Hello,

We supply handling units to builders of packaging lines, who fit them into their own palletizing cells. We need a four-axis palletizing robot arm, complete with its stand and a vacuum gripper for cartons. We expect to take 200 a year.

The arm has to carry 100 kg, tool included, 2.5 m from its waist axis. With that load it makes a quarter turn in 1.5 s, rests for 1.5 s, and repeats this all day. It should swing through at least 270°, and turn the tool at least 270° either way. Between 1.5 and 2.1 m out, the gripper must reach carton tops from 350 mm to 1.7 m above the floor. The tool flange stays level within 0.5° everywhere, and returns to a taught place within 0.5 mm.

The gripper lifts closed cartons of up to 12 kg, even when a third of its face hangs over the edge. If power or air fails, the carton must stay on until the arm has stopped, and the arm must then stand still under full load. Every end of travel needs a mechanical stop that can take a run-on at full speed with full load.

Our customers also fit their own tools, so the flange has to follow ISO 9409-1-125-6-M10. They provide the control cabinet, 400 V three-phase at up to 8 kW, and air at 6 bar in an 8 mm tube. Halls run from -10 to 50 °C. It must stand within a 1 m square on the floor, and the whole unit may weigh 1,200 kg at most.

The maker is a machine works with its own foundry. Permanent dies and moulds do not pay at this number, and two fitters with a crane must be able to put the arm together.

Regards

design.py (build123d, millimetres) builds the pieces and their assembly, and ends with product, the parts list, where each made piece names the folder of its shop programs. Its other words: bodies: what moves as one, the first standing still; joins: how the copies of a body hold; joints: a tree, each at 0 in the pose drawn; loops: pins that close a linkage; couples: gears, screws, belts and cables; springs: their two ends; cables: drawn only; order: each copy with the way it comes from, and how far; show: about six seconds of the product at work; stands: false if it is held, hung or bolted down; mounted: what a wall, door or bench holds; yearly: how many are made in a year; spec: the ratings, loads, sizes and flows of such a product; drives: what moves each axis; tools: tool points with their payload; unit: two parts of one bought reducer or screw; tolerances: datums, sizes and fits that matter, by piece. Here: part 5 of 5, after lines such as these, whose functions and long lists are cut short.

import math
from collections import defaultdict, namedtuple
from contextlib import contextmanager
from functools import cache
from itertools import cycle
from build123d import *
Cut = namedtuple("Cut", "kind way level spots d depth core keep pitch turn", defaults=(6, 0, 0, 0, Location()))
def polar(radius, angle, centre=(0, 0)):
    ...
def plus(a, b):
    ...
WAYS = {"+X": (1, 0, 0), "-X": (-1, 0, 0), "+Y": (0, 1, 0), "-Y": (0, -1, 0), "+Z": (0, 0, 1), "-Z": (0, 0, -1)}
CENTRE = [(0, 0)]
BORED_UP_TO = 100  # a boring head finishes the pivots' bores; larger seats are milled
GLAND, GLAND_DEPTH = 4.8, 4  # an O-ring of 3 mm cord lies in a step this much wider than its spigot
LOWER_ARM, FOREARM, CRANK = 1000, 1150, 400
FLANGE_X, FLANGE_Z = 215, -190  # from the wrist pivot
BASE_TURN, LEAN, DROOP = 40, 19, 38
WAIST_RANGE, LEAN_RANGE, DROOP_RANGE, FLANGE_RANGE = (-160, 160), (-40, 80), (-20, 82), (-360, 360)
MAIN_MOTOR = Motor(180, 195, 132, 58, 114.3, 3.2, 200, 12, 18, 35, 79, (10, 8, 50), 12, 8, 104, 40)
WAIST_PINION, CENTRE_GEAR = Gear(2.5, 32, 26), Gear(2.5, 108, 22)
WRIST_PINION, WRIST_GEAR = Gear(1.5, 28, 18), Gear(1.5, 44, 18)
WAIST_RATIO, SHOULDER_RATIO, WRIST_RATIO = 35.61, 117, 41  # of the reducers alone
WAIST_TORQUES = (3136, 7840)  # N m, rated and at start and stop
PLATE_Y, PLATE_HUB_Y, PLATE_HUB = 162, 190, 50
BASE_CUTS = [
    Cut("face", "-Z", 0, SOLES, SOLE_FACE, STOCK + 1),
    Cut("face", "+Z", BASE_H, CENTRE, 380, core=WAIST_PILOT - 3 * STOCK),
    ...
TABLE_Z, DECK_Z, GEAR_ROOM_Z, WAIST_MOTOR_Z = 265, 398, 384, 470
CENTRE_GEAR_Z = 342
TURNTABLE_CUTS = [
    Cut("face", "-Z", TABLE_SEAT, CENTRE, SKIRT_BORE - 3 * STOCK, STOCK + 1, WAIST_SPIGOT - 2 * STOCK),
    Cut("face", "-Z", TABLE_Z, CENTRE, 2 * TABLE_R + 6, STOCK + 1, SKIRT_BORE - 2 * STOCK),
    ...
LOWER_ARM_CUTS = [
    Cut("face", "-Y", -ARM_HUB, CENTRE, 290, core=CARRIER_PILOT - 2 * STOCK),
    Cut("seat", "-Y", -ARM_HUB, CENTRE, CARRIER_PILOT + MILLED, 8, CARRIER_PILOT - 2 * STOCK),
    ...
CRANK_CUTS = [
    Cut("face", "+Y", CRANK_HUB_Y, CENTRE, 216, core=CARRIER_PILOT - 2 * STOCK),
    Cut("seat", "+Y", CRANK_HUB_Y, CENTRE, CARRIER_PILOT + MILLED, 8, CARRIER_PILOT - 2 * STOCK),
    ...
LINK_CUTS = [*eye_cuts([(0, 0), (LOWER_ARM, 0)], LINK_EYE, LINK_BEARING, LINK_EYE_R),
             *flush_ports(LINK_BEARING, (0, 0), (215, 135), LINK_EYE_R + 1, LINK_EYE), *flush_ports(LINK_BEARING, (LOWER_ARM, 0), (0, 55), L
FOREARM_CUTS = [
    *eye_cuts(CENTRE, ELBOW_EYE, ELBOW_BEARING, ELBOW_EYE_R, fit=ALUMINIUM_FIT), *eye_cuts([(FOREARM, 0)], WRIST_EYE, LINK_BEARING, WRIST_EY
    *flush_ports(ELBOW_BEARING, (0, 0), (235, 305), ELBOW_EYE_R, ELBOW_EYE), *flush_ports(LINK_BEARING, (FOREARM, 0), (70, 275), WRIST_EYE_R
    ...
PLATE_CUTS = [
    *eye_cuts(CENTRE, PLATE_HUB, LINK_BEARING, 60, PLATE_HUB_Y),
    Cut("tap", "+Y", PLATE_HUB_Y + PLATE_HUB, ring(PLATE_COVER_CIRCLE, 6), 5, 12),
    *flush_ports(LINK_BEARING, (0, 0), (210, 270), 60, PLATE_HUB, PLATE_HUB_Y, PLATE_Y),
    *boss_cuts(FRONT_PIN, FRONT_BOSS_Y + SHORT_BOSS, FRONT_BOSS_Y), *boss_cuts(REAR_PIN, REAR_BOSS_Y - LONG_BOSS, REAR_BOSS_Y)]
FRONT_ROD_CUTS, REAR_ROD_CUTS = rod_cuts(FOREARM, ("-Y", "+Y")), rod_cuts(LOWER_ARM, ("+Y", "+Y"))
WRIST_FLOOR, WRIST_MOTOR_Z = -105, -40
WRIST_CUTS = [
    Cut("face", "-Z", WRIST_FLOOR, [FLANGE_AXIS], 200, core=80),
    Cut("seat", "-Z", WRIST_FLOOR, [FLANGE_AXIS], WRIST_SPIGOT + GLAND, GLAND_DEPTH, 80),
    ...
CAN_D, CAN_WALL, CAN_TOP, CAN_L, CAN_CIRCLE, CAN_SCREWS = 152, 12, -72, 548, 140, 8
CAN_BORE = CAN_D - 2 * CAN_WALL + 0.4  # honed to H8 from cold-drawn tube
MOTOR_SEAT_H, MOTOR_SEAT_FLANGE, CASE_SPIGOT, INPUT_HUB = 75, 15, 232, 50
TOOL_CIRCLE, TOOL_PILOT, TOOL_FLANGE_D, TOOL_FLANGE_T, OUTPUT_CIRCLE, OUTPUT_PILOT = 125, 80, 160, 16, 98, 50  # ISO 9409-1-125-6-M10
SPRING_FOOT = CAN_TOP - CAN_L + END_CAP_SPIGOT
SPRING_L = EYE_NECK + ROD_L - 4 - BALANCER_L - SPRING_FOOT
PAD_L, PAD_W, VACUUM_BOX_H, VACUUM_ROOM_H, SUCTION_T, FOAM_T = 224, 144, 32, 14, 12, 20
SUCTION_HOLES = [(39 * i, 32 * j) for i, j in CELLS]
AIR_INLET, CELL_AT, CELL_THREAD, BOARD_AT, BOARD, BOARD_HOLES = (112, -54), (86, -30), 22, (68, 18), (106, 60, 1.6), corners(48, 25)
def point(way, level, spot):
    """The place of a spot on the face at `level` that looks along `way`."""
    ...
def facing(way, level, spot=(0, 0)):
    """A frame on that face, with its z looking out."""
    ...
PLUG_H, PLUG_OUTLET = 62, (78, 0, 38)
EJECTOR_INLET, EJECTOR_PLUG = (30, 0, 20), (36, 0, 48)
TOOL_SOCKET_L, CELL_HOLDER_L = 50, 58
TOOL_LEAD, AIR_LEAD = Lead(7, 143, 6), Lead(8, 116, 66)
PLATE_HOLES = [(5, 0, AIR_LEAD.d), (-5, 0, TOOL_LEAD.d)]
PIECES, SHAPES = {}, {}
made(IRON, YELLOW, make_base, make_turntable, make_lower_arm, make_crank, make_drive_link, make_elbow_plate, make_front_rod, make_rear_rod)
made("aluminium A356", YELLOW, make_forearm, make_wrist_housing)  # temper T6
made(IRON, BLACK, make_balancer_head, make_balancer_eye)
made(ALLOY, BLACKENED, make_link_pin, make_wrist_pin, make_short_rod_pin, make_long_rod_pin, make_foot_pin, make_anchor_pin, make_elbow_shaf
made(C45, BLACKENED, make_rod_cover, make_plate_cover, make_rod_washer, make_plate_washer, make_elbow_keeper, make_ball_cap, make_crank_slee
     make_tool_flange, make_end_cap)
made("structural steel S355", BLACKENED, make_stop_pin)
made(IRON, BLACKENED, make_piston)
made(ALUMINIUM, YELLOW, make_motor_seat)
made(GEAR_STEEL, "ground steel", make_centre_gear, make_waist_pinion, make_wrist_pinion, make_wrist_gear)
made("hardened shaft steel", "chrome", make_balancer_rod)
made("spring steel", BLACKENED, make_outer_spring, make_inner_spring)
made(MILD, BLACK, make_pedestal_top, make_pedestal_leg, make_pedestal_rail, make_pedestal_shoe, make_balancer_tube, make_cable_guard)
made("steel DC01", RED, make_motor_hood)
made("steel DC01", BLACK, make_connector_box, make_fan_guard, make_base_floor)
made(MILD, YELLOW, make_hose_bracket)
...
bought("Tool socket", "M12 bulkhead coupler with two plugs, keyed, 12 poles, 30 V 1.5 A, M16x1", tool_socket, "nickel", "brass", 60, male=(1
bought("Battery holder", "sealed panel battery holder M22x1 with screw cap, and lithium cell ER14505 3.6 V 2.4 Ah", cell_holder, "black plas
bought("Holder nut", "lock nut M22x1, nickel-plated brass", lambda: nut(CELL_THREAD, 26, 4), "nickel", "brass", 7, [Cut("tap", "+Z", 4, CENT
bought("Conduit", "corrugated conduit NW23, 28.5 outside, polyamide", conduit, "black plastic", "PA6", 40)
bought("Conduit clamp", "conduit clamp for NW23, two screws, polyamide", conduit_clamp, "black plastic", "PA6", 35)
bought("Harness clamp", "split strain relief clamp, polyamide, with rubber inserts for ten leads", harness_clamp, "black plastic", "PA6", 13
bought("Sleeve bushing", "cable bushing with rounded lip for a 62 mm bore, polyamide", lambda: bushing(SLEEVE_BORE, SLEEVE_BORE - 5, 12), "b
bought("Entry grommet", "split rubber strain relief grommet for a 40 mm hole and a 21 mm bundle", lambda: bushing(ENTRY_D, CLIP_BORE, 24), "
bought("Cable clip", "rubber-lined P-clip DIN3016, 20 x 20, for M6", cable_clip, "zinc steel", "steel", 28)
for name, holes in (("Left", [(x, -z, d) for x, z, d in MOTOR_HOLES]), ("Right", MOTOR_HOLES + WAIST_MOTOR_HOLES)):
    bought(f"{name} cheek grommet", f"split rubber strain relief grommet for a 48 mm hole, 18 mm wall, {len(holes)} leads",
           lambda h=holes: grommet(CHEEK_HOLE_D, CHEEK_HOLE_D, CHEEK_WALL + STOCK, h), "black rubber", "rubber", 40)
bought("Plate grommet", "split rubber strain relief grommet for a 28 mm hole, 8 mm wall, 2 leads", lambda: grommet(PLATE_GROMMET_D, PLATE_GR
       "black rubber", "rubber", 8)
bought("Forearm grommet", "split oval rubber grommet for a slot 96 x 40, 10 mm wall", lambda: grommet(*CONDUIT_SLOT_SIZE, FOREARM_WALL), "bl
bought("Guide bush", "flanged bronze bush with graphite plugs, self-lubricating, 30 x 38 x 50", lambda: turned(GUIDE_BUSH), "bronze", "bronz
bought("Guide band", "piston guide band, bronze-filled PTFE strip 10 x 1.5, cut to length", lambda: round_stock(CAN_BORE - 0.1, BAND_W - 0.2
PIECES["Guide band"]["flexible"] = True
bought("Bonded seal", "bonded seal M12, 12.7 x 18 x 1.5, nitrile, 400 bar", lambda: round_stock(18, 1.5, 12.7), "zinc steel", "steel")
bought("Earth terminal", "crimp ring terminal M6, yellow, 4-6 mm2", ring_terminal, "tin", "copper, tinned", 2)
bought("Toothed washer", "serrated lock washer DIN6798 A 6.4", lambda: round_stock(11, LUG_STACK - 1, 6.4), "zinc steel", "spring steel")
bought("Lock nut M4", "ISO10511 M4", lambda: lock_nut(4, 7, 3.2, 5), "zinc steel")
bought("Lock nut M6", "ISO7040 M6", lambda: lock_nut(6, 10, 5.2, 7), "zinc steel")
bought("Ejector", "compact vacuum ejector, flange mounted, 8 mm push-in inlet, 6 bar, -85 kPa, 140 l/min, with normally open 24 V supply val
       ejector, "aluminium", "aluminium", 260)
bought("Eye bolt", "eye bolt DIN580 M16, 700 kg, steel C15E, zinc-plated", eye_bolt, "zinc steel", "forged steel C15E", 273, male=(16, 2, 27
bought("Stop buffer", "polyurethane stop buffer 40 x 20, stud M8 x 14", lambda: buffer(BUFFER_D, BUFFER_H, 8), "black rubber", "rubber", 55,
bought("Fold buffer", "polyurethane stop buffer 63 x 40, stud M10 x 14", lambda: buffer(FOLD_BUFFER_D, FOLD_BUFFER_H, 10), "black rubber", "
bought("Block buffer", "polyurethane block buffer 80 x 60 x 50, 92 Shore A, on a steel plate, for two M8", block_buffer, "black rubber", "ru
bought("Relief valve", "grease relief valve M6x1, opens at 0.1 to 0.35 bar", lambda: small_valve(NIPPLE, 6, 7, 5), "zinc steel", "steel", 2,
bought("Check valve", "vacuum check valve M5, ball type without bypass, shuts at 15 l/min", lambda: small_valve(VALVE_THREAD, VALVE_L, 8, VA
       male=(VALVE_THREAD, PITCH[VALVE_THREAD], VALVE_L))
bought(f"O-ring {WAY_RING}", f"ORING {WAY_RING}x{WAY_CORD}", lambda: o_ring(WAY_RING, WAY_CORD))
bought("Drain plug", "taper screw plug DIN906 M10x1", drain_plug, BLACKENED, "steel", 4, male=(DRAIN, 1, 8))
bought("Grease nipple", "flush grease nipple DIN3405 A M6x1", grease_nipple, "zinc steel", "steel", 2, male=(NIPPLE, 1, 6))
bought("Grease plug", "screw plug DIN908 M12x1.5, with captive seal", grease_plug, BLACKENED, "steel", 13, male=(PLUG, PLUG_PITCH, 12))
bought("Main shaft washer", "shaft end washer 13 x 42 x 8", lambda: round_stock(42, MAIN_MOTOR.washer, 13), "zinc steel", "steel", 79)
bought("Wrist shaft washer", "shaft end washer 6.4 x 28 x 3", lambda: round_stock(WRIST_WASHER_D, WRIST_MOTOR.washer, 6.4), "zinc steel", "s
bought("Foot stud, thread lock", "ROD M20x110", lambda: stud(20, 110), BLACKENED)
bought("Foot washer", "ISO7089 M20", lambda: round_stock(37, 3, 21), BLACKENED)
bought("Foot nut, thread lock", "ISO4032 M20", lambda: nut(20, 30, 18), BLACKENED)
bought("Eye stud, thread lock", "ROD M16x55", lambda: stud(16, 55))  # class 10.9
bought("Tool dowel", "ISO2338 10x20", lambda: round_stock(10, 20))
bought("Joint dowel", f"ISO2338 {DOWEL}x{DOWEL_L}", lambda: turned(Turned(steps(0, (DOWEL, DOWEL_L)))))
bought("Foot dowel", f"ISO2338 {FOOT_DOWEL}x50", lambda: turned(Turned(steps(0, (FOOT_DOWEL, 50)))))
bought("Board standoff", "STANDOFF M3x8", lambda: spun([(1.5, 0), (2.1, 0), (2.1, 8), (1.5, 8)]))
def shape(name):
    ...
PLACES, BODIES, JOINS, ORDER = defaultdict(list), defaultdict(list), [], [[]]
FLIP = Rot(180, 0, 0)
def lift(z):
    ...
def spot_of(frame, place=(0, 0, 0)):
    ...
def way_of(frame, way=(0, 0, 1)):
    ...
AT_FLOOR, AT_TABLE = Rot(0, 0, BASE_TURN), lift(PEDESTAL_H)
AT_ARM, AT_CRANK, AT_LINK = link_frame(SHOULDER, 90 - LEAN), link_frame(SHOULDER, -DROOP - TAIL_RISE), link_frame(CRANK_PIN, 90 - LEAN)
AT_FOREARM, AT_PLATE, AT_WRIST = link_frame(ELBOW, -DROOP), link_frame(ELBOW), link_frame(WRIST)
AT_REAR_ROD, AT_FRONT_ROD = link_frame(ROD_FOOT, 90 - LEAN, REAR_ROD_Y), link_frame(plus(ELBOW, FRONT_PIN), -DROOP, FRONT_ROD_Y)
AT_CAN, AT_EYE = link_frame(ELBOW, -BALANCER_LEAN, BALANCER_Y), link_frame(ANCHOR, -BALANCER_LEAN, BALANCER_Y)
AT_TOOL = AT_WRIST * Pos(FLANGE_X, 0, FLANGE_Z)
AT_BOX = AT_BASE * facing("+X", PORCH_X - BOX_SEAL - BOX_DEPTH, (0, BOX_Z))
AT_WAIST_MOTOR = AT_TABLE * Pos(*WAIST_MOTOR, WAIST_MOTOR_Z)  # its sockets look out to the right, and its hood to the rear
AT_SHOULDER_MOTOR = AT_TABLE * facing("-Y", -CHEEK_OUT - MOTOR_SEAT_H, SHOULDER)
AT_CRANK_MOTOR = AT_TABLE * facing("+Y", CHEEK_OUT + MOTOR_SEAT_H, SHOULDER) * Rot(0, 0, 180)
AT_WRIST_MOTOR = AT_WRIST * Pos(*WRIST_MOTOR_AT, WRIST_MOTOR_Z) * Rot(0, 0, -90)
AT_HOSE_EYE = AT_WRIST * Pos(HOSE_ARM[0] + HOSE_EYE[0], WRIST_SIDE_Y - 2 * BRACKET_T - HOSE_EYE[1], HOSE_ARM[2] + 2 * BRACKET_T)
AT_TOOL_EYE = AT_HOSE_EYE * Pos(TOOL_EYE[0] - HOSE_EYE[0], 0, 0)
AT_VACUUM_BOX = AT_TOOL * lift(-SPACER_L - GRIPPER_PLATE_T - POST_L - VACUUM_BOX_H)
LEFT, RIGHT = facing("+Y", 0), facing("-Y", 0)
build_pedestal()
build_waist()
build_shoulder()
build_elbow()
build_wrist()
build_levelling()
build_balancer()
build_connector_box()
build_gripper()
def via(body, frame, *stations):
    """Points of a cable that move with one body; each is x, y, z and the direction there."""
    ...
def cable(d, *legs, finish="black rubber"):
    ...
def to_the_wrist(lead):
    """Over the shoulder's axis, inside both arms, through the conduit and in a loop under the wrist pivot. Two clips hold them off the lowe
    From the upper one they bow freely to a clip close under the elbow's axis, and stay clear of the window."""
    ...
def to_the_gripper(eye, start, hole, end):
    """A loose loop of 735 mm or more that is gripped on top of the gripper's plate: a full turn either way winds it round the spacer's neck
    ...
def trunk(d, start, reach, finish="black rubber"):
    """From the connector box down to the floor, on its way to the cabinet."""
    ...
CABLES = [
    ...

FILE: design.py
    # the air tube and the tool's cable, to their couplings on the wrist and on to the gripper
    cable(8, to_the_wrist(AIR_LEAD), via("wrist", AT_WRIST, (150, -114, -112, 1, 0, 0), (280, -114, -112, 1, 0, 0), (350, -114, -20, 0, 0, 1), (360, -114, 120, 0.3, 0, 1)),
          via("wrist", AT_HOSE_EYE, (-46, 30, 60, 3, -1, 0), (0, 0, 18, 0, 0, -1))),
    cable(7, to_the_wrist(TOOL_LEAD), via("wrist", AT_WRIST, (150, -106, -116, 1, 0, 0), (280, -106, -116, 1, 0, 0), (346, -106, -20, 0, 0, 1), (356, -106, 140, 0.2, 0, 1)),
          via("wrist", AT_TOOL_EYE, (-32, 20, 84, 3, -2, 0), (0, 0, TOOL_SOCKET_L, 0, 0, -1))),
    cable(8, to_the_gripper(AT_HOSE_EYE, 18, PLATE_HOLES[0], EJECTOR_INLET), finish="#d8dc6e plastic"),
    cable(7, to_the_gripper(AT_TOOL_EYE, TOOL_SOCKET_L, PLATE_HOLES[1], EJECTOR_PLUG), finish="grey plastic"),
    *(trunk(d, plug * facing("+X", PLUG_OUTLET[0], PLUG_OUTLET[1:]), reach) for d, plug, reach in zip((24, 18), PLACES["Cable plug"], (190, 150))),
    trunk(8, AT_BOX * facing("-Z", -18, AIR_INLET), 115, "#d8dc6e plastic")]


def hinge(name, on, moves, frame, limits=None, pose=0, **more):
    return {"name": name, "type": "hinge", "on": on, "moves": moves, "at": spot_of(frame), "axis": way_of(frame),
            **({"range": [limit - pose for limit in limits]} if limits else {}), **more}


def loop(first, second, frame):
    return {"between": [first, second], "at": spot_of(frame), "axis": [0, 1, 0]}


def drive(joint, motor, number, ratio, rated, peak, speed, limit):
    """Motor torques through the gearing at 80%; limit is the reducer's own rated and peak torque."""
    return {"joint": joint, "by": [f"{motor} motor stator-{number}", f"{motor} motor rotor-{number}"], "rated": min(round(0.8 * ratio * rated, -1), limit[0]),
            "peak": min(round(0.8 * ratio * peak, -1), limit[1]), "speed": speed, "brake": True}


def seats(cuts):
    return [cut for cut in cuts if cut.kind in ("seat", "pilot") and cut.depth > GLAND_DEPTH]


def fits(cuts, **more):
    """Seats and pilots are held to IT7: H where a spigot slides in, about the drawn size where a bearing is pressed in."""
    return {"general": "ISO 2768-mK", "features": [
        {"at": point(cut.way, cut.level - 2 * sum(WAYS[cut.way]), spot), "d": cut.d, "size": "H7" if round(cut.d, 1) == round(cut.d, 2) else "JS7", "ra": 1.6, **more}
        for cut in seats(cuts) for spot in cut.spots]}


def placed_fits(cuts, zone, **milled):
    """The fits of a link. Its first face and the seat in it are the datums, from which every bored pivot lies within `zone`."""
    face, seat = cuts[0], seats(cuts)[0]
    bored, large = fits([cut for cut in seats(cuts) if cut.d <= BORED_UP_TO], position=zone), fits([cut for cut in seats(cuts) if cut.d > BORED_UP_TO], **milled)
    datums = [point(face.way, face.level, polar(seat.d / 2 + 4, 15, seat.spots[0])), point(seat.way, seat.level - 2 * sum(WAYS[seat.way]), polar(seat.d / 2, 15, seat.spots[0]))]
    return {**bored, "datums": datums, "features": bored["features"] + large["features"]}


if __name__ == "__main__":
    assembly = Compound(children=[
        *[at * shape("Pedestal top") for at in PLACES["Pedestal top"]],  # Pedestal top
        *[at * shape("Pedestal leg") for at in PLACES["Pedestal leg"]],  # Pedestal leg
        *[at * shape("Pedestal rail") for at in PLACES["Pedestal rail"]],  # Pedestal rail
        *[at * shape("Pedestal shoe") for at in PLACES["Pedestal shoe"]],  # Pedestal shoe
        *[at * shape("Foot stud, thread lock") for at in PLACES["Foot stud, thread lock"]],  # Foot stud, thread lock
        *[at * shape("Turntable") for at in PLACES["Turntable"]],  # Turntable
        *[at * shape("O-ring 383") for at in PLACES["O-ring 383"]],  # O-ring 383
        *[at * shape("Waist reducer case") for at in PLACES["Waist reducer case"]],  # Waist reducer case
        *[at * shape("Waist reducer carrier") for at in PLACES["Waist reducer carrier"]],  # Waist reducer carrier
        *[at * shape("Waist reducer input shaft") for at in PLACES["Waist reducer input shaft"]],  # Waist reducer input shaft
        *[at * shape("Joint dowel") for at in PLACES["Joint dowel"]],  # Joint dowel
        *[at * shape("Centre gear") for at in PLACES["Centre gear"]],  # Centre gear
        *[at * shape("Centre gear bearing outer ring") for at in PLACES["Centre gear bearing outer ring"]],  # Centre gear bearing outer ring
        *[at * shape("Centre gear bearing inner ring") for at in PLACES["Centre gear bearing inner ring"]],  # Centre gear bearing inner ring
        *[at * shape("Cap screw M6x20, thread lock") for at in PLACES["Cap screw M6x20, thread lock"]],  # Cap screw M6x20, thread lock
        *[at * shape("Cap screw M12x50, thread lock") for at in PLACES["Cap screw M12x50, thread lock"]],  # Cap screw M12x50, thread lock
        *[at * shape("Cap screw M12x45, thread lock") for at in PLACES["Cap screw M12x45, thread lock"]],  # Cap screw M12x45, thread lock
        *[at * shape("Stop pin") for at in PLACES["Stop pin"]],  # Stop pin
        *[at * shape("Cap screw M10x30, thread lock") for at in PLACES["Cap screw M10x30, thread lock"]],  # Cap screw M10x30, thread lock
        *[at * shape("Base") for at in PLACES["Base"]],  # Base
        *[at * shape("Cable sleeve") for at in PLACES["Cable sleeve"]],  # Cable sleeve
        *[at * shape("O-ring 70") for at in PLACES["O-ring 70"]],  # O-ring 70
        *[at * shape("O-ring 150") for at in PLACES["O-ring 150"]],  # O-ring 150
        *[at * shape("Sleeve bushing") for at in PLACES["Sleeve bushing"]],  # Sleeve bushing
        *[at * shape("Harness clamp") for at in PLACES["Harness clamp"]],  # Harness clamp
        *[at * shape("Cap screw M6x45, thread lock") for at in PLACES["Cap screw M6x45, thread lock"]],  # Cap screw M6x45, thread lock
        *[at * shape("Drain plug") for at in PLACES["Drain plug"]],  # Drain plug
        *[at * shape("O-ring 8") for at in PLACES["O-ring 8"]],  # O-ring 8
        *[at * shape("Toothed washer") for at in PLACES["Toothed washer"]],  # Toothed washer
        *[at * shape("Earth terminal") for at in PLACES["Earth terminal"]],  # Earth terminal
        *[at * shape("Cap screw M6x16") for at in PLACES["Cap screw M6x16"]],  # Cap screw M6x16
        *[at * shape("Stop buffer") for at in PLACES["Stop buffer"]],  # Stop buffer
        *[at * shape("Cap screw M16x50, thread lock") for at in PLACES["Cap screw M16x50, thread lock"]],  # Cap screw M16x50, thread lock
        *[at * shape("Cap screw M16x60, thread lock") for at in PLACES["Cap screw M16x60, thread lock"]],  # Cap screw M16x60, thread lock
        *[at * shape("Base floor") for at in PLACES["Base floor"]],  # Base floor
        *[at * shape("Button screw M5x10, thread lock") for at in PLACES["Button screw M5x10, thread lock"]],  # Button screw M5x10, thread lock
        *[at * shape("Sleeve seal") for at in PLACES["Sleeve seal"]],  # Sleeve seal
        *[at * shape("Eye bolt") for at in PLACES["Eye bolt"]],  # Eye bolt
        *[at * shape("Foot dowel") for at in PLACES["Foot dowel"]],  # Foot dowel
        *[at * shape("Foot washer") for at in PLACES["Foot washer"]],  # Foot washer
        *[at * shape("Foot nut, thread lock") for at in PLACES["Foot nut, thread lock"]],  # Foot nut, thread lock
        *[at * shape("Grease plug") for at in PLACES["Grease plug"]],  # Grease plug
        *[at * shape("Cable clip") for at in PLACES["Cable clip"]],  # Cable clip
        *[at * shape("Cap screw M6x16, thread lock") for at in PLACES["Cap screw M6x16, thread lock"]],  # Cap screw M6x16, thread lock
        *[at * shape("Left cheek grommet") for at in PLACES["Left cheek grommet"]],  # Left cheek grommet
        *[at * shape("Right cheek grommet") for at in PLACES["Right cheek grommet"]],  # Right cheek grommet
        *[at * shape("Rating plate") for at in PLACES["Rating plate"]],  # Rating plate
        *[at * shape("O-ring 109") for at in PLACES["O-ring 109"]],  # O-ring 109
        *[at * shape("Main motor housing") for at in PLACES["Main motor housing"]],  # Main motor housing
        *[at * shape("Main motor stator") for at in PLACES["Main motor stator"]],  # Main motor stator
        *[at * shape("Main motor brake") for at in PLACES["Main motor brake"]],  # Main motor brake
        *[at * shape("Main motor encoder") for at in PLACES["Main motor encoder"]],  # Main motor encoder
        *[at * shape("Main motor rotor") for at in PLACES["Main motor rotor"]],  # Main motor rotor
        *[at * shape("Main power plug") for at in PLACES["Main power plug"]],  # Main power plug
        *[at * shape("Encoder plug") for at in PLACES["Encoder plug"]],  # Encoder plug
        *[at * shape("Main key") for at in PLACES["Main key"]],  # Main key
        *[at * shape("Waist pinion") for at in PLACES["Waist pinion"]],  # Waist pinion
        *[at * shape("Main shaft washer") for at in PLACES["Main shaft washer"]],  # Main shaft washer
        *[at * shape("Cap screw M12x30, thread lock") for at in PLACES["Cap screw M12x30, thread lock"]],  # Cap screw M12x30, thread lock
        *[at * shape("Cap screw M12x40, thread lock") for at in PLACES["Cap screw M12x40, thread lock"]],  # Cap screw M12x40, thread lock
        *[at * shape("Motor hood") for at in PLACES["Motor hood"]],  # Motor hood
        *[at * shape("Fan") for at in PLACES["Fan"]],  # Fan
        *[at * shape("Button screw M4x35") for at in PLACES["Button screw M4x35"]],  # Button screw M4x35
        *[at * shape("Fan guard") for at in PLACES["Fan guard"]],  # Fan guard
        *[at * shape("Lock nut M4") for at in PLACES["Lock nut M4"]],  # Lock nut M4
        *[at * shape("Lower arm") for at in PLACES["Lower arm"]],  # Lower arm
        *[at * shape("Fold buffer") for at in PLACES["Fold buffer"]],  # Fold buffer
        *[at * shape("Block buffer") for at in PLACES["Block buffer"]],  # Block buffer
        *[at * shape("Crank") for at in PLACES["Crank"]],  # Crank
        *[at * shape("Crank sleeve") for at in PLACES["Crank sleeve"]],  # Crank sleeve
        *[at * shape("Crank bearing outer ring") for at in PLACES["Crank bearing outer ring"]],  # Crank bearing outer ring
        *[at * shape("Crank bearing inner ring") for at in PLACES["Crank bearing inner ring"]],  # Crank bearing inner ring
        *[at * shape("Shoulder reducer case") for at in PLACES["Shoulder reducer case"]],  # Shoulder reducer case
        *[at * shape("Shoulder reducer carrier") for at in PLACES["Shoulder reducer carrier"]],  # Shoulder reducer carrier
        *[at * shape("Cap screw M16x100, thread lock") for at in PLACES["Cap screw M16x100, thread lock"]],  # Cap screw M16x100, thread lock
        *[at * shape("Motor seat") for at in PLACES["Motor seat"]],  # Motor seat
        *[at * shape("O-ring 232") for at in PLACES["O-ring 232"]],  # O-ring 232
        *[at * shape("Input seal") for at in PLACES["Input seal"]],  # Input seal
        *[at * shape("Cap screw M10x65, thread lock") for at in PLACES["Cap screw M10x65, thread lock"]],  # Cap screw M10x65, thread lock
        *[at * shape("Shoulder reducer input gear") for at in PLACES["Shoulder reducer input gear"]],  # Shoulder reducer input gear
        *[at * shape("Bonded seal") for at in PLACES["Bonded seal"]],  # Bonded seal
        *[at * shape("Forearm") for at in PLACES["Forearm"]],  # Forearm
        *[at * shape("Elbow bearing outer ring") for at in PLACES["Elbow bearing outer ring"]],  # Elbow bearing outer ring
        *[at * shape("Elbow bearing inner ring") for at in PLACES["Elbow bearing inner ring"]],  # Elbow bearing inner ring
        *[at * shape("Elbow seal") for at in PLACES["Elbow seal"]],  # Elbow seal
        *[at * shape("Link bearing outer ring") for at in PLACES["Link bearing outer ring"]],  # Link bearing outer ring
        *[at * shape("Link bearing inner ring") for at in PLACES["Link bearing inner ring"]],  # Link bearing inner ring
        *[at * shape("Link seal") for at in PLACES["Link seal"]],  # Link seal
        *[at * shape("Forearm grommet") for at in PLACES["Forearm grommet"]],  # Forearm grommet
        *[at * shape("Entry grommet") for at in PLACES["Entry grommet"]],  # Entry grommet
        *[at * shape("Grease nipple") for at in PLACES["Grease nipple"]],  # Grease nipple
        *[at * shape("Relief valve") for at in PLACES["Relief valve"]],  # Relief valve
        *[at * shape("Conduit clamp") for at in PLACES["Conduit clamp"]],  # Conduit clamp
        *[at * shape("Conduit") for at in PLACES["Conduit"]],  # Conduit
        *[at * shape("Elbow shaft") for at in PLACES["Elbow shaft"]],  # Elbow shaft
        *[at * shape("Elbow keeper") for at in PLACES["Elbow keeper"]],  # Elbow keeper
        *[at * shape("Countersunk screw M8x25, thread lock") for at in PLACES["Countersunk screw M8x25, thread lock"]],  # Countersunk screw M8x25, thread lock
        *[at * shape("Shim 40x56") for at in PLACES["Shim 40x56"]],  # Shim 40x56
        *[at * shape("Elbow sleeve") for at in PLACES["Elbow sleeve"]],  # Elbow sleeve
        *[at * shape("Drive link") for at in PLACES["Drive link"]],  # Drive link
        *[at * shape("Link pin") for at in PLACES["Link pin"]],  # Link pin
        *[at * shape("Button screw M5x16, thread lock") for at in PLACES["Button screw M5x16, thread lock"]],  # Button screw M5x16, thread lock
        *[at * shape("Shim 32x38") for at in PLACES["Shim 32x38"]],  # Shim 32x38
        *[at * shape("Pivot cap") for at in PLACES["Pivot cap"]],  # Pivot cap
        *[at * shape("Cap screw M8x40, thread lock") for at in PLACES["Cap screw M8x40, thread lock"]],  # Cap screw M8x40, thread lock
        *[at * shape("Wrist housing") for at in PLACES["Wrist housing"]],  # Wrist housing
        *[at * shape("O-ring 130") for at in PLACES["O-ring 130"]],  # O-ring 130
        *[at * shape("Wrist reducer case") for at in PLACES["Wrist reducer case"]],  # Wrist reducer case
        *[at * shape("Wrist reducer carrier") for at in PLACES["Wrist reducer carrier"]],  # Wrist reducer carrier
        *[at * shape("Wrist reducer input shaft") for at in PLACES["Wrist reducer input shaft"]],  # Wrist reducer input shaft
        *[at * shape("Wrist key") for at in PLACES["Wrist key"]],  # Wrist key
        *[at * shape("Wrist gear") for at in PLACES["Wrist gear"]],  # Wrist gear
        *[at * shape("Wrist gear bearing outer ring") for at in PLACES["Wrist gear bearing outer ring"]],  # Wrist gear bearing outer ring
        *[at * shape("Wrist gear bearing inner ring") for at in PLACES["Wrist gear bearing inner ring"]],  # Wrist gear bearing inner ring
        *[at * shape("Gear plate") for at in PLACES["Gear plate"]],  # Gear plate
        *[at * shape("Wrist shaft washer") for at in PLACES["Wrist shaft washer"]],  # Wrist shaft washer
        *[at * shape("Cap screw M8x45, thread lock") for at in PLACES["Cap screw M8x45, thread lock"]],  # Cap screw M8x45, thread lock
        *[at * shape("Tool flange") for at in PLACES["Tool flange"]],  # Tool flange
        *[at * shape("Cap screw M8x20, thread lock") for at in PLACES["Cap screw M8x20, thread lock"]],  # Cap screw M8x20, thread lock
        *[at * shape("O-ring 105") for at in PLACES["O-ring 105"]],  # O-ring 105
        *[at * shape("Wrist motor housing") for at in PLACES["Wrist motor housing"]],  # Wrist motor housing
        *[at * shape("Wrist motor stator") for at in PLACES["Wrist motor stator"]],  # Wrist motor stator
        *[at * shape("Wrist motor brake") for at in PLACES["Wrist motor brake"]],  # Wrist motor brake
        *[at * shape("Wrist motor encoder") for at in PLACES["Wrist motor encoder"]],  # Wrist motor encoder
        *[at * shape("Wrist motor rotor") for at in PLACES["Wrist motor rotor"]],  # Wrist motor rotor
        *[at * shape("Power plug") for at in PLACES["Power plug"]],  # Power plug
        *[at * shape("Wrist pinion") for at in PLACES["Wrist pinion"]],  # Wrist pinion
        *[at * shape("Cap screw M8x25, thread lock") for at in PLACES["Cap screw M8x25, thread lock"]],  # Cap screw M8x25, thread lock
        *[at * shape("Wrist pin") for at in PLACES["Wrist pin"]],  # Wrist pin
        *[at * shape("Hose bracket") for at in PLACES["Hose bracket"]],  # Hose bracket
        *[at * shape("Bulkhead fitting") for at in PLACES["Bulkhead fitting"]],  # Bulkhead fitting
        *[at * shape("Bulkhead nut") for at in PLACES["Bulkhead nut"]],  # Bulkhead nut
        *[at * shape("Tool socket") for at in PLACES["Tool socket"]],  # Tool socket
        *[at * shape("Cable guard") for at in PLACES["Cable guard"]],  # Cable guard
        *[at * shape("Lock nut M6") for at in PLACES["Lock nut M6"]],  # Lock nut M6
        *[at * shape("Button screw M8x25, thread lock") for at in PLACES["Button screw M8x25, thread lock"]],  # Button screw M8x25, thread lock
        *[at * shape("Elbow plate") for at in PLACES["Elbow plate"]],  # Elbow plate
        *[at * shape("Long rod pin") for at in PLACES["Long rod pin"]],  # Long rod pin
        *[at * shape("Shim 11x28") for at in PLACES["Shim 11x28"]],  # Shim 11x28
        *[at * shape("Plate washer") for at in PLACES["Plate washer"]],  # Plate washer
        *[at * shape("Countersunk screw M10x25, thread lock") for at in PLACES["Countersunk screw M10x25, thread lock"]],  # Countersunk screw M10x25, thread lock
        *[at * shape("Plate cover") for at in PLACES["Plate cover"]],  # Plate cover
        *[at * shape("Foot pin") for at in PLACES["Foot pin"]],  # Foot pin
        *[at * shape("Rear rod") for at in PLACES["Rear rod"]],  # Rear rod
        *[at * shape("Rod bearing outer ring") for at in PLACES["Rod bearing outer ring"]],  # Rod bearing outer ring
        *[at * shape("Rod bearing inner ring") for at in PLACES["Rod bearing inner ring"]],  # Rod bearing inner ring
        *[at * shape("Rod seal") for at in PLACES["Rod seal"]],  # Rod seal
        *[at * shape("Rod washer") for at in PLACES["Rod washer"]],  # Rod washer
        *[at * shape("Countersunk screw M10x120, thread lock") for at in PLACES["Countersunk screw M10x120, thread lock"]],  # Countersunk screw M10x120, thread lock
        *[at * shape("Rod cover") for at in PLACES["Rod cover"]],  # Rod cover
        *[at * shape("Front rod") for at in PLACES["Front rod"]],  # Front rod
        *[at * shape("Short rod pin") for at in PLACES["Short rod pin"]],  # Short rod pin
        *[at * shape("Anchor pin") for at in PLACES["Anchor pin"]],  # Anchor pin
        *[at * shape("End cap") for at in PLACES["End cap"]],  # End cap
        *[at * shape("Guide bush") for at in PLACES["Guide bush"]],  # Guide bush
        *[at * shape("Balancer rod") for at in PLACES["Balancer rod"]],  # Balancer rod
        *[at * shape("Eye stud, thread lock") for at in PLACES["Eye stud, thread lock"]],  # Eye stud, thread lock
        *[at * shape("Balancer eye") for at in PLACES["Balancer eye"]],  # Balancer eye
        *[at * shape("Inner spring") for at in PLACES["Inner spring"]],  # Inner spring
        *[at * shape("Outer spring") for at in PLACES["Outer spring"]],  # Outer spring
        *[at * shape("Piston") for at in PLACES["Piston"]],  # Piston
        *[at * shape("Guide band") for at in PLACES["Guide band"]],  # Guide band
        *[at * shape("Spring guide") for at in PLACES["Spring guide"]],  # Spring guide
        *[at * shape("Cap screw M5x55, thread lock") for at in PLACES["Cap screw M5x55, thread lock"]],  # Cap screw M5x55, thread lock
        *[at * shape("Cap screw M16x45, thread lock") for at in PLACES["Cap screw M16x45, thread lock"]],  # Cap screw M16x45, thread lock
        *[at * shape("Balancer tube") for at in PLACES["Balancer tube"]],  # Balancer tube
        *[at * shape("Cap screw M6x25, thread lock") for at in PLACES["Cap screw M6x25, thread lock"]],  # Cap screw M6x25, thread lock
        *[at * shape("Balancer head") for at in PLACES["Balancer head"]],  # Balancer head
        *[at * shape("Spherical bearing outer ring") for at in PLACES["Spherical bearing outer ring"]],  # Spherical bearing outer ring
        *[at * shape("Spherical bearing inner ring") for at in PLACES["Spherical bearing inner ring"]],  # Spherical bearing inner ring
        *[at * shape("Ball cap") for at in PLACES["Ball cap"]],  # Ball cap
        *[at * shape("Cap screw M12x110, thread lock") for at in PLACES["Cap screw M12x110, thread lock"]],  # Cap screw M12x110, thread lock
        *[at * shape("Box gasket") for at in PLACES["Box gasket"]],  # Box gasket
        *[at * shape("Connector box") for at in PLACES["Connector box"]],  # Connector box
        *[at * shape("Board standoff") for at in PLACES["Board standoff"]],  # Board standoff
        *[at * shape("Battery board") for at in PLACES["Battery board"]],  # Battery board
        *[at * shape("Cap screw M3x6, thread lock") for at in PLACES["Cap screw M3x6, thread lock"]],  # Cap screw M3x6, thread lock
        *[at * shape("Panel socket") for at in PLACES["Panel socket"]],  # Panel socket
        *[at * shape("Cable plug") for at in PLACES["Cable plug"]],  # Cable plug
        *[at * shape("Battery holder") for at in PLACES["Battery holder"]],  # Battery holder
        *[at * shape("Holder nut") for at in PLACES["Holder nut"]],  # Holder nut
        *[at * shape("Tool dowel") for at in PLACES["Tool dowel"]],  # Tool dowel
        *[at * shape("Tool spacer") for at in PLACES["Tool spacer"]],  # Tool spacer
        *[at * shape("Gripper plate") for at in PLACES["Gripper plate"]],  # Gripper plate
        *[at * shape("Plate grommet") for at in PLACES["Plate grommet"]],  # Plate grommet
        *[at * shape("Vacuum box") for at in PLACES["Vacuum box"]],  # Vacuum box
        *[at * shape("Gripper post") for at in PLACES["Gripper post"]],  # Gripper post
        *[at * shape("O-ring 14") for at in PLACES["O-ring 14"]],  # O-ring 14
        *[at * shape("Ejector") for at in PLACES["Ejector"]],  # Ejector
        *[at * shape("Vacuum gasket") for at in PLACES["Vacuum gasket"]],  # Vacuum gasket
        *[at * shape("Suction plate") for at in PLACES["Suction plate"]],  # Suction plate
        *[at * shape("Check valve") for at in PLACES["Check valve"]],  # Check valve
        *[at * shape("Cap screw M5x35, thread lock") for at in PLACES["Cap screw M5x35, thread lock"]],  # Cap screw M5x35, thread lock
        *[at * shape("Foam pad") for at in PLACES["Foam pad"]],  # Foam pad
    ])

product = {
    "name": "Four-axis palletizing robot arm",
    "yearly": 200,

    "pieces": PIECES,
    "bodies": dict(BODIES),
    "joins": JOINS,
    "joints": [
        hinge("waist", "base", "turntable", AT_TABLE * lift(TABLE_Z), WAIST_RANGE, -BASE_TURN),
        # Buffers stand 2 degrees past both ends of waist, shoulder and crank, and of the angle between the arms.
        # With 100 kg at top speed the crank's 670 J press its block by 20 of its 50 mm, with 75 kN; the shoulder's 910 J press two by 16, with 55 kN each.
        hinge("shoulder", "turntable", "lower arm", AT_ARM * LEFT, LEAN_RANGE, LEAN, after={"crank": -22}),
        hinge("crank", "turntable", "crank", AT_CRANK * LEFT, DROOP_RANGE, DROOP, after={"shoulder": 14}),
        hinge("elbow", "lower arm", "forearm", AT_FOREARM * LEFT),
        hinge("crank pin", "crank", "drive link", AT_LINK * LEFT),
        hinge("plate pivot", "lower arm", "elbow plate", AT_PLATE * facing("+Y", PLATE_HUB_Y)),
        hinge("rear rod foot", "turntable", "rear rod", AT_REAR_ROD * LEFT),
        hinge("front rod head", "elbow plate", "front rod", AT_FRONT_ROD * LEFT),
        hinge("wrist pivot", "forearm", "wrist", AT_WRIST * LEFT),
        hinge("flange", "wrist", "flange", AT_TOOL, FLANGE_RANGE),
        hinge("balancer pivot", "lower arm", "balancer can", AT_CAN * LEFT),
        {"name": "balancer stroke", "type": "slide", "on": "balancer can", "moves": "balancer rod", "at": spot_of(AT_CAN, (0, 0, SPRING_FOOT)), "axis": way_of(AT_CAN, (0, 0, -1))},
        hinge("waist input", "turntable", "waist input", AT_TABLE * lift(CENTRE_GEAR_Z)),
        hinge("waist rotor", "turntable", "waist rotor", AT_WAIST_MOTOR),
        hinge("shoulder rotor", "turntable", "shoulder rotor", AT_SHOULDER_MOTOR * FLIP),
        hinge("crank rotor", "turntable", "crank rotor", AT_CRANK_MOTOR),
        hinge("flange input", "wrist", "flange input", AT_WRIST * Pos(FLANGE_X, 0, WRIST_FLOOR)),
        hinge("flange rotor", "wrist", "flange rotor", AT_WRIST_MOTOR)],
    "loops": [loop("drive link", "forearm", AT_LINK * Pos(LOWER_ARM, 0, 0)), loop("rear rod", "elbow plate", AT_REAR_ROD * Pos(LOWER_ARM, 0, 0)),
              loop("front rod", "wrist", AT_FRONT_ROD * Pos(FOREARM, 0, 0)), loop("balancer rod", "turntable", AT_EYE)],
    "couples": [
        {"follows": "waist input", "drive": "waist", "ratio": -WAIST_RATIO, "between": ["Waist reducer input shaft-1", "Waist reducer carrier-1"], "unit": True},
        {"follows": "waist rotor", "drive": "waist input", "ratio": -CENTRE_GEAR.teeth / WAIST_PINION.teeth, "between": ["Waist pinion-1", "Centre gear-1"]},
        {"follows": "shoulder rotor", "drive": "shoulder", "ratio": SHOULDER_RATIO, "between": ["Shoulder reducer input gear-1", "Shoulder reducer carrier-1"], "unit": True},
        {"follows": "crank rotor", "drive": "crank", "ratio": SHOULDER_RATIO, "between": ["Shoulder reducer input gear-2", "Shoulder reducer carrier-2"], "unit": True},
        {"follows": "flange input", "drive": "flange", "ratio": WRIST_RATIO, "between": ["Wrist reducer input shaft-1", "Wrist reducer carrier-1"], "unit": True},
        {"follows": "flange rotor", "drive": "flange input", "ratio": -WRIST_GEAR.teeth / WRIST_PINION.teeth, "between": ["Wrist pinion-1", "Wrist gear-1"]}],
    # With 100 kg the shoulder holds 2,880 N m at full lean, of which the balancer takes 1,770; the crank holds 1,580, and the rods take the wrist's moment.
    # At the joint each main brake holds 5,100 N m, and the flange's 510.
    # The speeds are each axis's top; the controller sets the ramps by the load.
    "drives": [drive("waist", "Main", 1, WAIST_RATIO * CENTRE_GEAR.teeth / WAIST_PINION.teeth, 26, 72, 148, WAIST_TORQUES),
               drive("shoulder", "Main", 2, SHOULDER_RATIO, 26, 72, 148, (3724, 9310)),
               drive("crank", "Main", 3, SHOULDER_RATIO, 26, 72, 148, (3724, 9310)),
               drive("flange", "Wrist", 1, WRIST_RATIO * WRIST_GEAR.teeth / WRIST_PINION.teeth, 4.8, 14, 299, (412, 1029))],
    "tools": [{"on": "Tool flange-1", "at": spot_of(AT_TOOL), "payload_kg": 100}],  # of the arm, with its tool; this gripper lifts packs of 12 kg
    "springs": [{"copy": name, "from": ["balancer can", spot_of(AT_CAN, (0, 0, SPRING_FOOT))], "to": ["balancer rod", spot_of(AT_CAN, (0, 0, SPRING_FOOT + SPRING_L))]}
                for name in ("Outer spring-1", "Inner spring-1")],
    # Rails, all from the cabinet, which has the breaker, the drives with their overload trips, the contactors and the two-channel stop circuit that cuts them and drops the brakes:
    #   400 V three-phase from drives 1 to 3, 13 A (36 peak) each: 40 A power connector, 4 x 4 mm2 cables of 90 C (18 A as bundled, at 50 C), M40 plugs of the waist, shoulder and crank motors
    #   400 V three-phase from drive 4, 3.5 A (10 peak): power connector, 4 x 1 mm2 cable, M23 plug of the wrist motor
    #   earth: power connector, the fourth core to each motor's frame, a lead each to box and base, and straps from the turntable to the lower arm and on to the forearm
    #   24 V 4 A from the drives' brake outputs, and 24 V 0.5 A for the three fans: two pairs in each motor cable; a fan's lead leaves at its motor's plug
    #   5 V 0.6 A and four RS-485 pairs from the drives' encoder inputs: signal connector, battery board, shielded cables, M17 plugs. Each shield has a pin on the board, whose studs join it to the box
    #   3.6 V 0.2 mA from the lithium cell in the box's holder: battery board, a pair in each encoder cable
    #   24 V 1 A, four outputs and four inputs from the controller's I/O: signal connector, 12 x 0.25 mm2 tool cable, M12 socket on the wrist, the ejector's two valves and vacuum switch
    #   air at 6 bar, always on: bulkhead fittings, 8 mm tube, ejector. Without power it goes on sucking; without air its non-return valve and the open cells' check valves
    #   keep the pack for 4 s at a leak of 2 l/min, and the switch stops the robot
    "cables": CABLES,
    # The seats' positions keep the waist gears within 0.28 of their distance, of the 0.33 that their backlash allows; the shoulder reducers line up within their seats' play.
    # The long links' pivots stand within 0.05 to 0.08 of their distances, and the short sides' within 0.03 to 0.09, which keeps the flange level within 0.08 degrees as drawn, and 0.2 at the ends of the ranges.
    "tolerances": {"Base": fits(BASE_CUTS),
                   "Turntable": placed_fits(TURNTABLE_CUTS, 0.07, position=0.1), "Wrist housing": placed_fits(WRIST_CUTS, 0.06, position=0.06),
                   "Lower arm": placed_fits(LOWER_ARM_CUTS, 0.1), "Drive link": placed_fits(LINK_CUTS, 0.1), "Rear rod": placed_fits(REAR_ROD_CUTS, 0.1),
                   "Forearm": placed_fits(FOREARM_CUTS, 0.15), "Front rod": placed_fits(FRONT_ROD_CUTS, 0.12),
                   "Crank": placed_fits(CRANK_CUTS, 0.06), "Elbow plate": placed_fits(PLATE_CUTS, 0.06),
                   "Motor seat": fits([Cut("pilot", "-Z", GLAND_DEPTH, CENTRE, CASE_SPIGOT), Cut("pilot", "+Z", MOTOR_SEAT_H, CENTRE, MAIN_MOTOR.spigot)]),
                   "Tool flange": fits([Cut("pilot", "-Z", 0, CENTRE, TOOL_PILOT)]),
                   "Balancer tube": {"general": "ISO 2768-mK", "features": [{"at": [0, 0, CAN_L / 2], "d": CAN_BORE, "size": "H8", "ra": 0.4}]},
                   "together": [["Base", "Pedestal top"]]},
    "order": ORDER[0],  # the cables are drawn through and their plugs wired as the links go on
    "show": [{"move": {"shoulder": 10, "crank": 6}, "seconds": 0.8},
             {"move": {"shoulder": -10, "crank": -34}, "seconds": 1},
             {"move": {"waist": 165, "flange": 90}, "seconds": 1.5},
             {"move": {"shoulder": 32, "crank": -4}, "seconds": 1},
             {"move": {"shoulder": 0, "crank": -26}, "seconds": 0.8},
             {"move": {"waist": 0, "flange": 0, "crank": 0}, "seconds": 1.5}],
    "stands": False,  # it is anchored to the floor
    "mounted": [f"Pedestal shoe-{k}" for k in (1, 2, 3, 4)],
    "spec": {"grams": 1056000, "volts": 400, "watts": 8000, "celsius": [-10, 50], "mates": [["Tool flange-1", "PCD 125"]],
             "flows": [{"of": "air", "bar": 0.85, "in": spot_of(AT_VACUUM_BOX, (*plus(SUCTION_HOLES[0], (12, 12)), VACUUM_ROOM_H / 2)),
                        "out": spot_of(AT_VACUUM_BOX, (4 - EJECTOR_INLET[0], 0, VACUUM_BOX_H + EJECTOR_INLET[2])), "bore": 6}]},
}
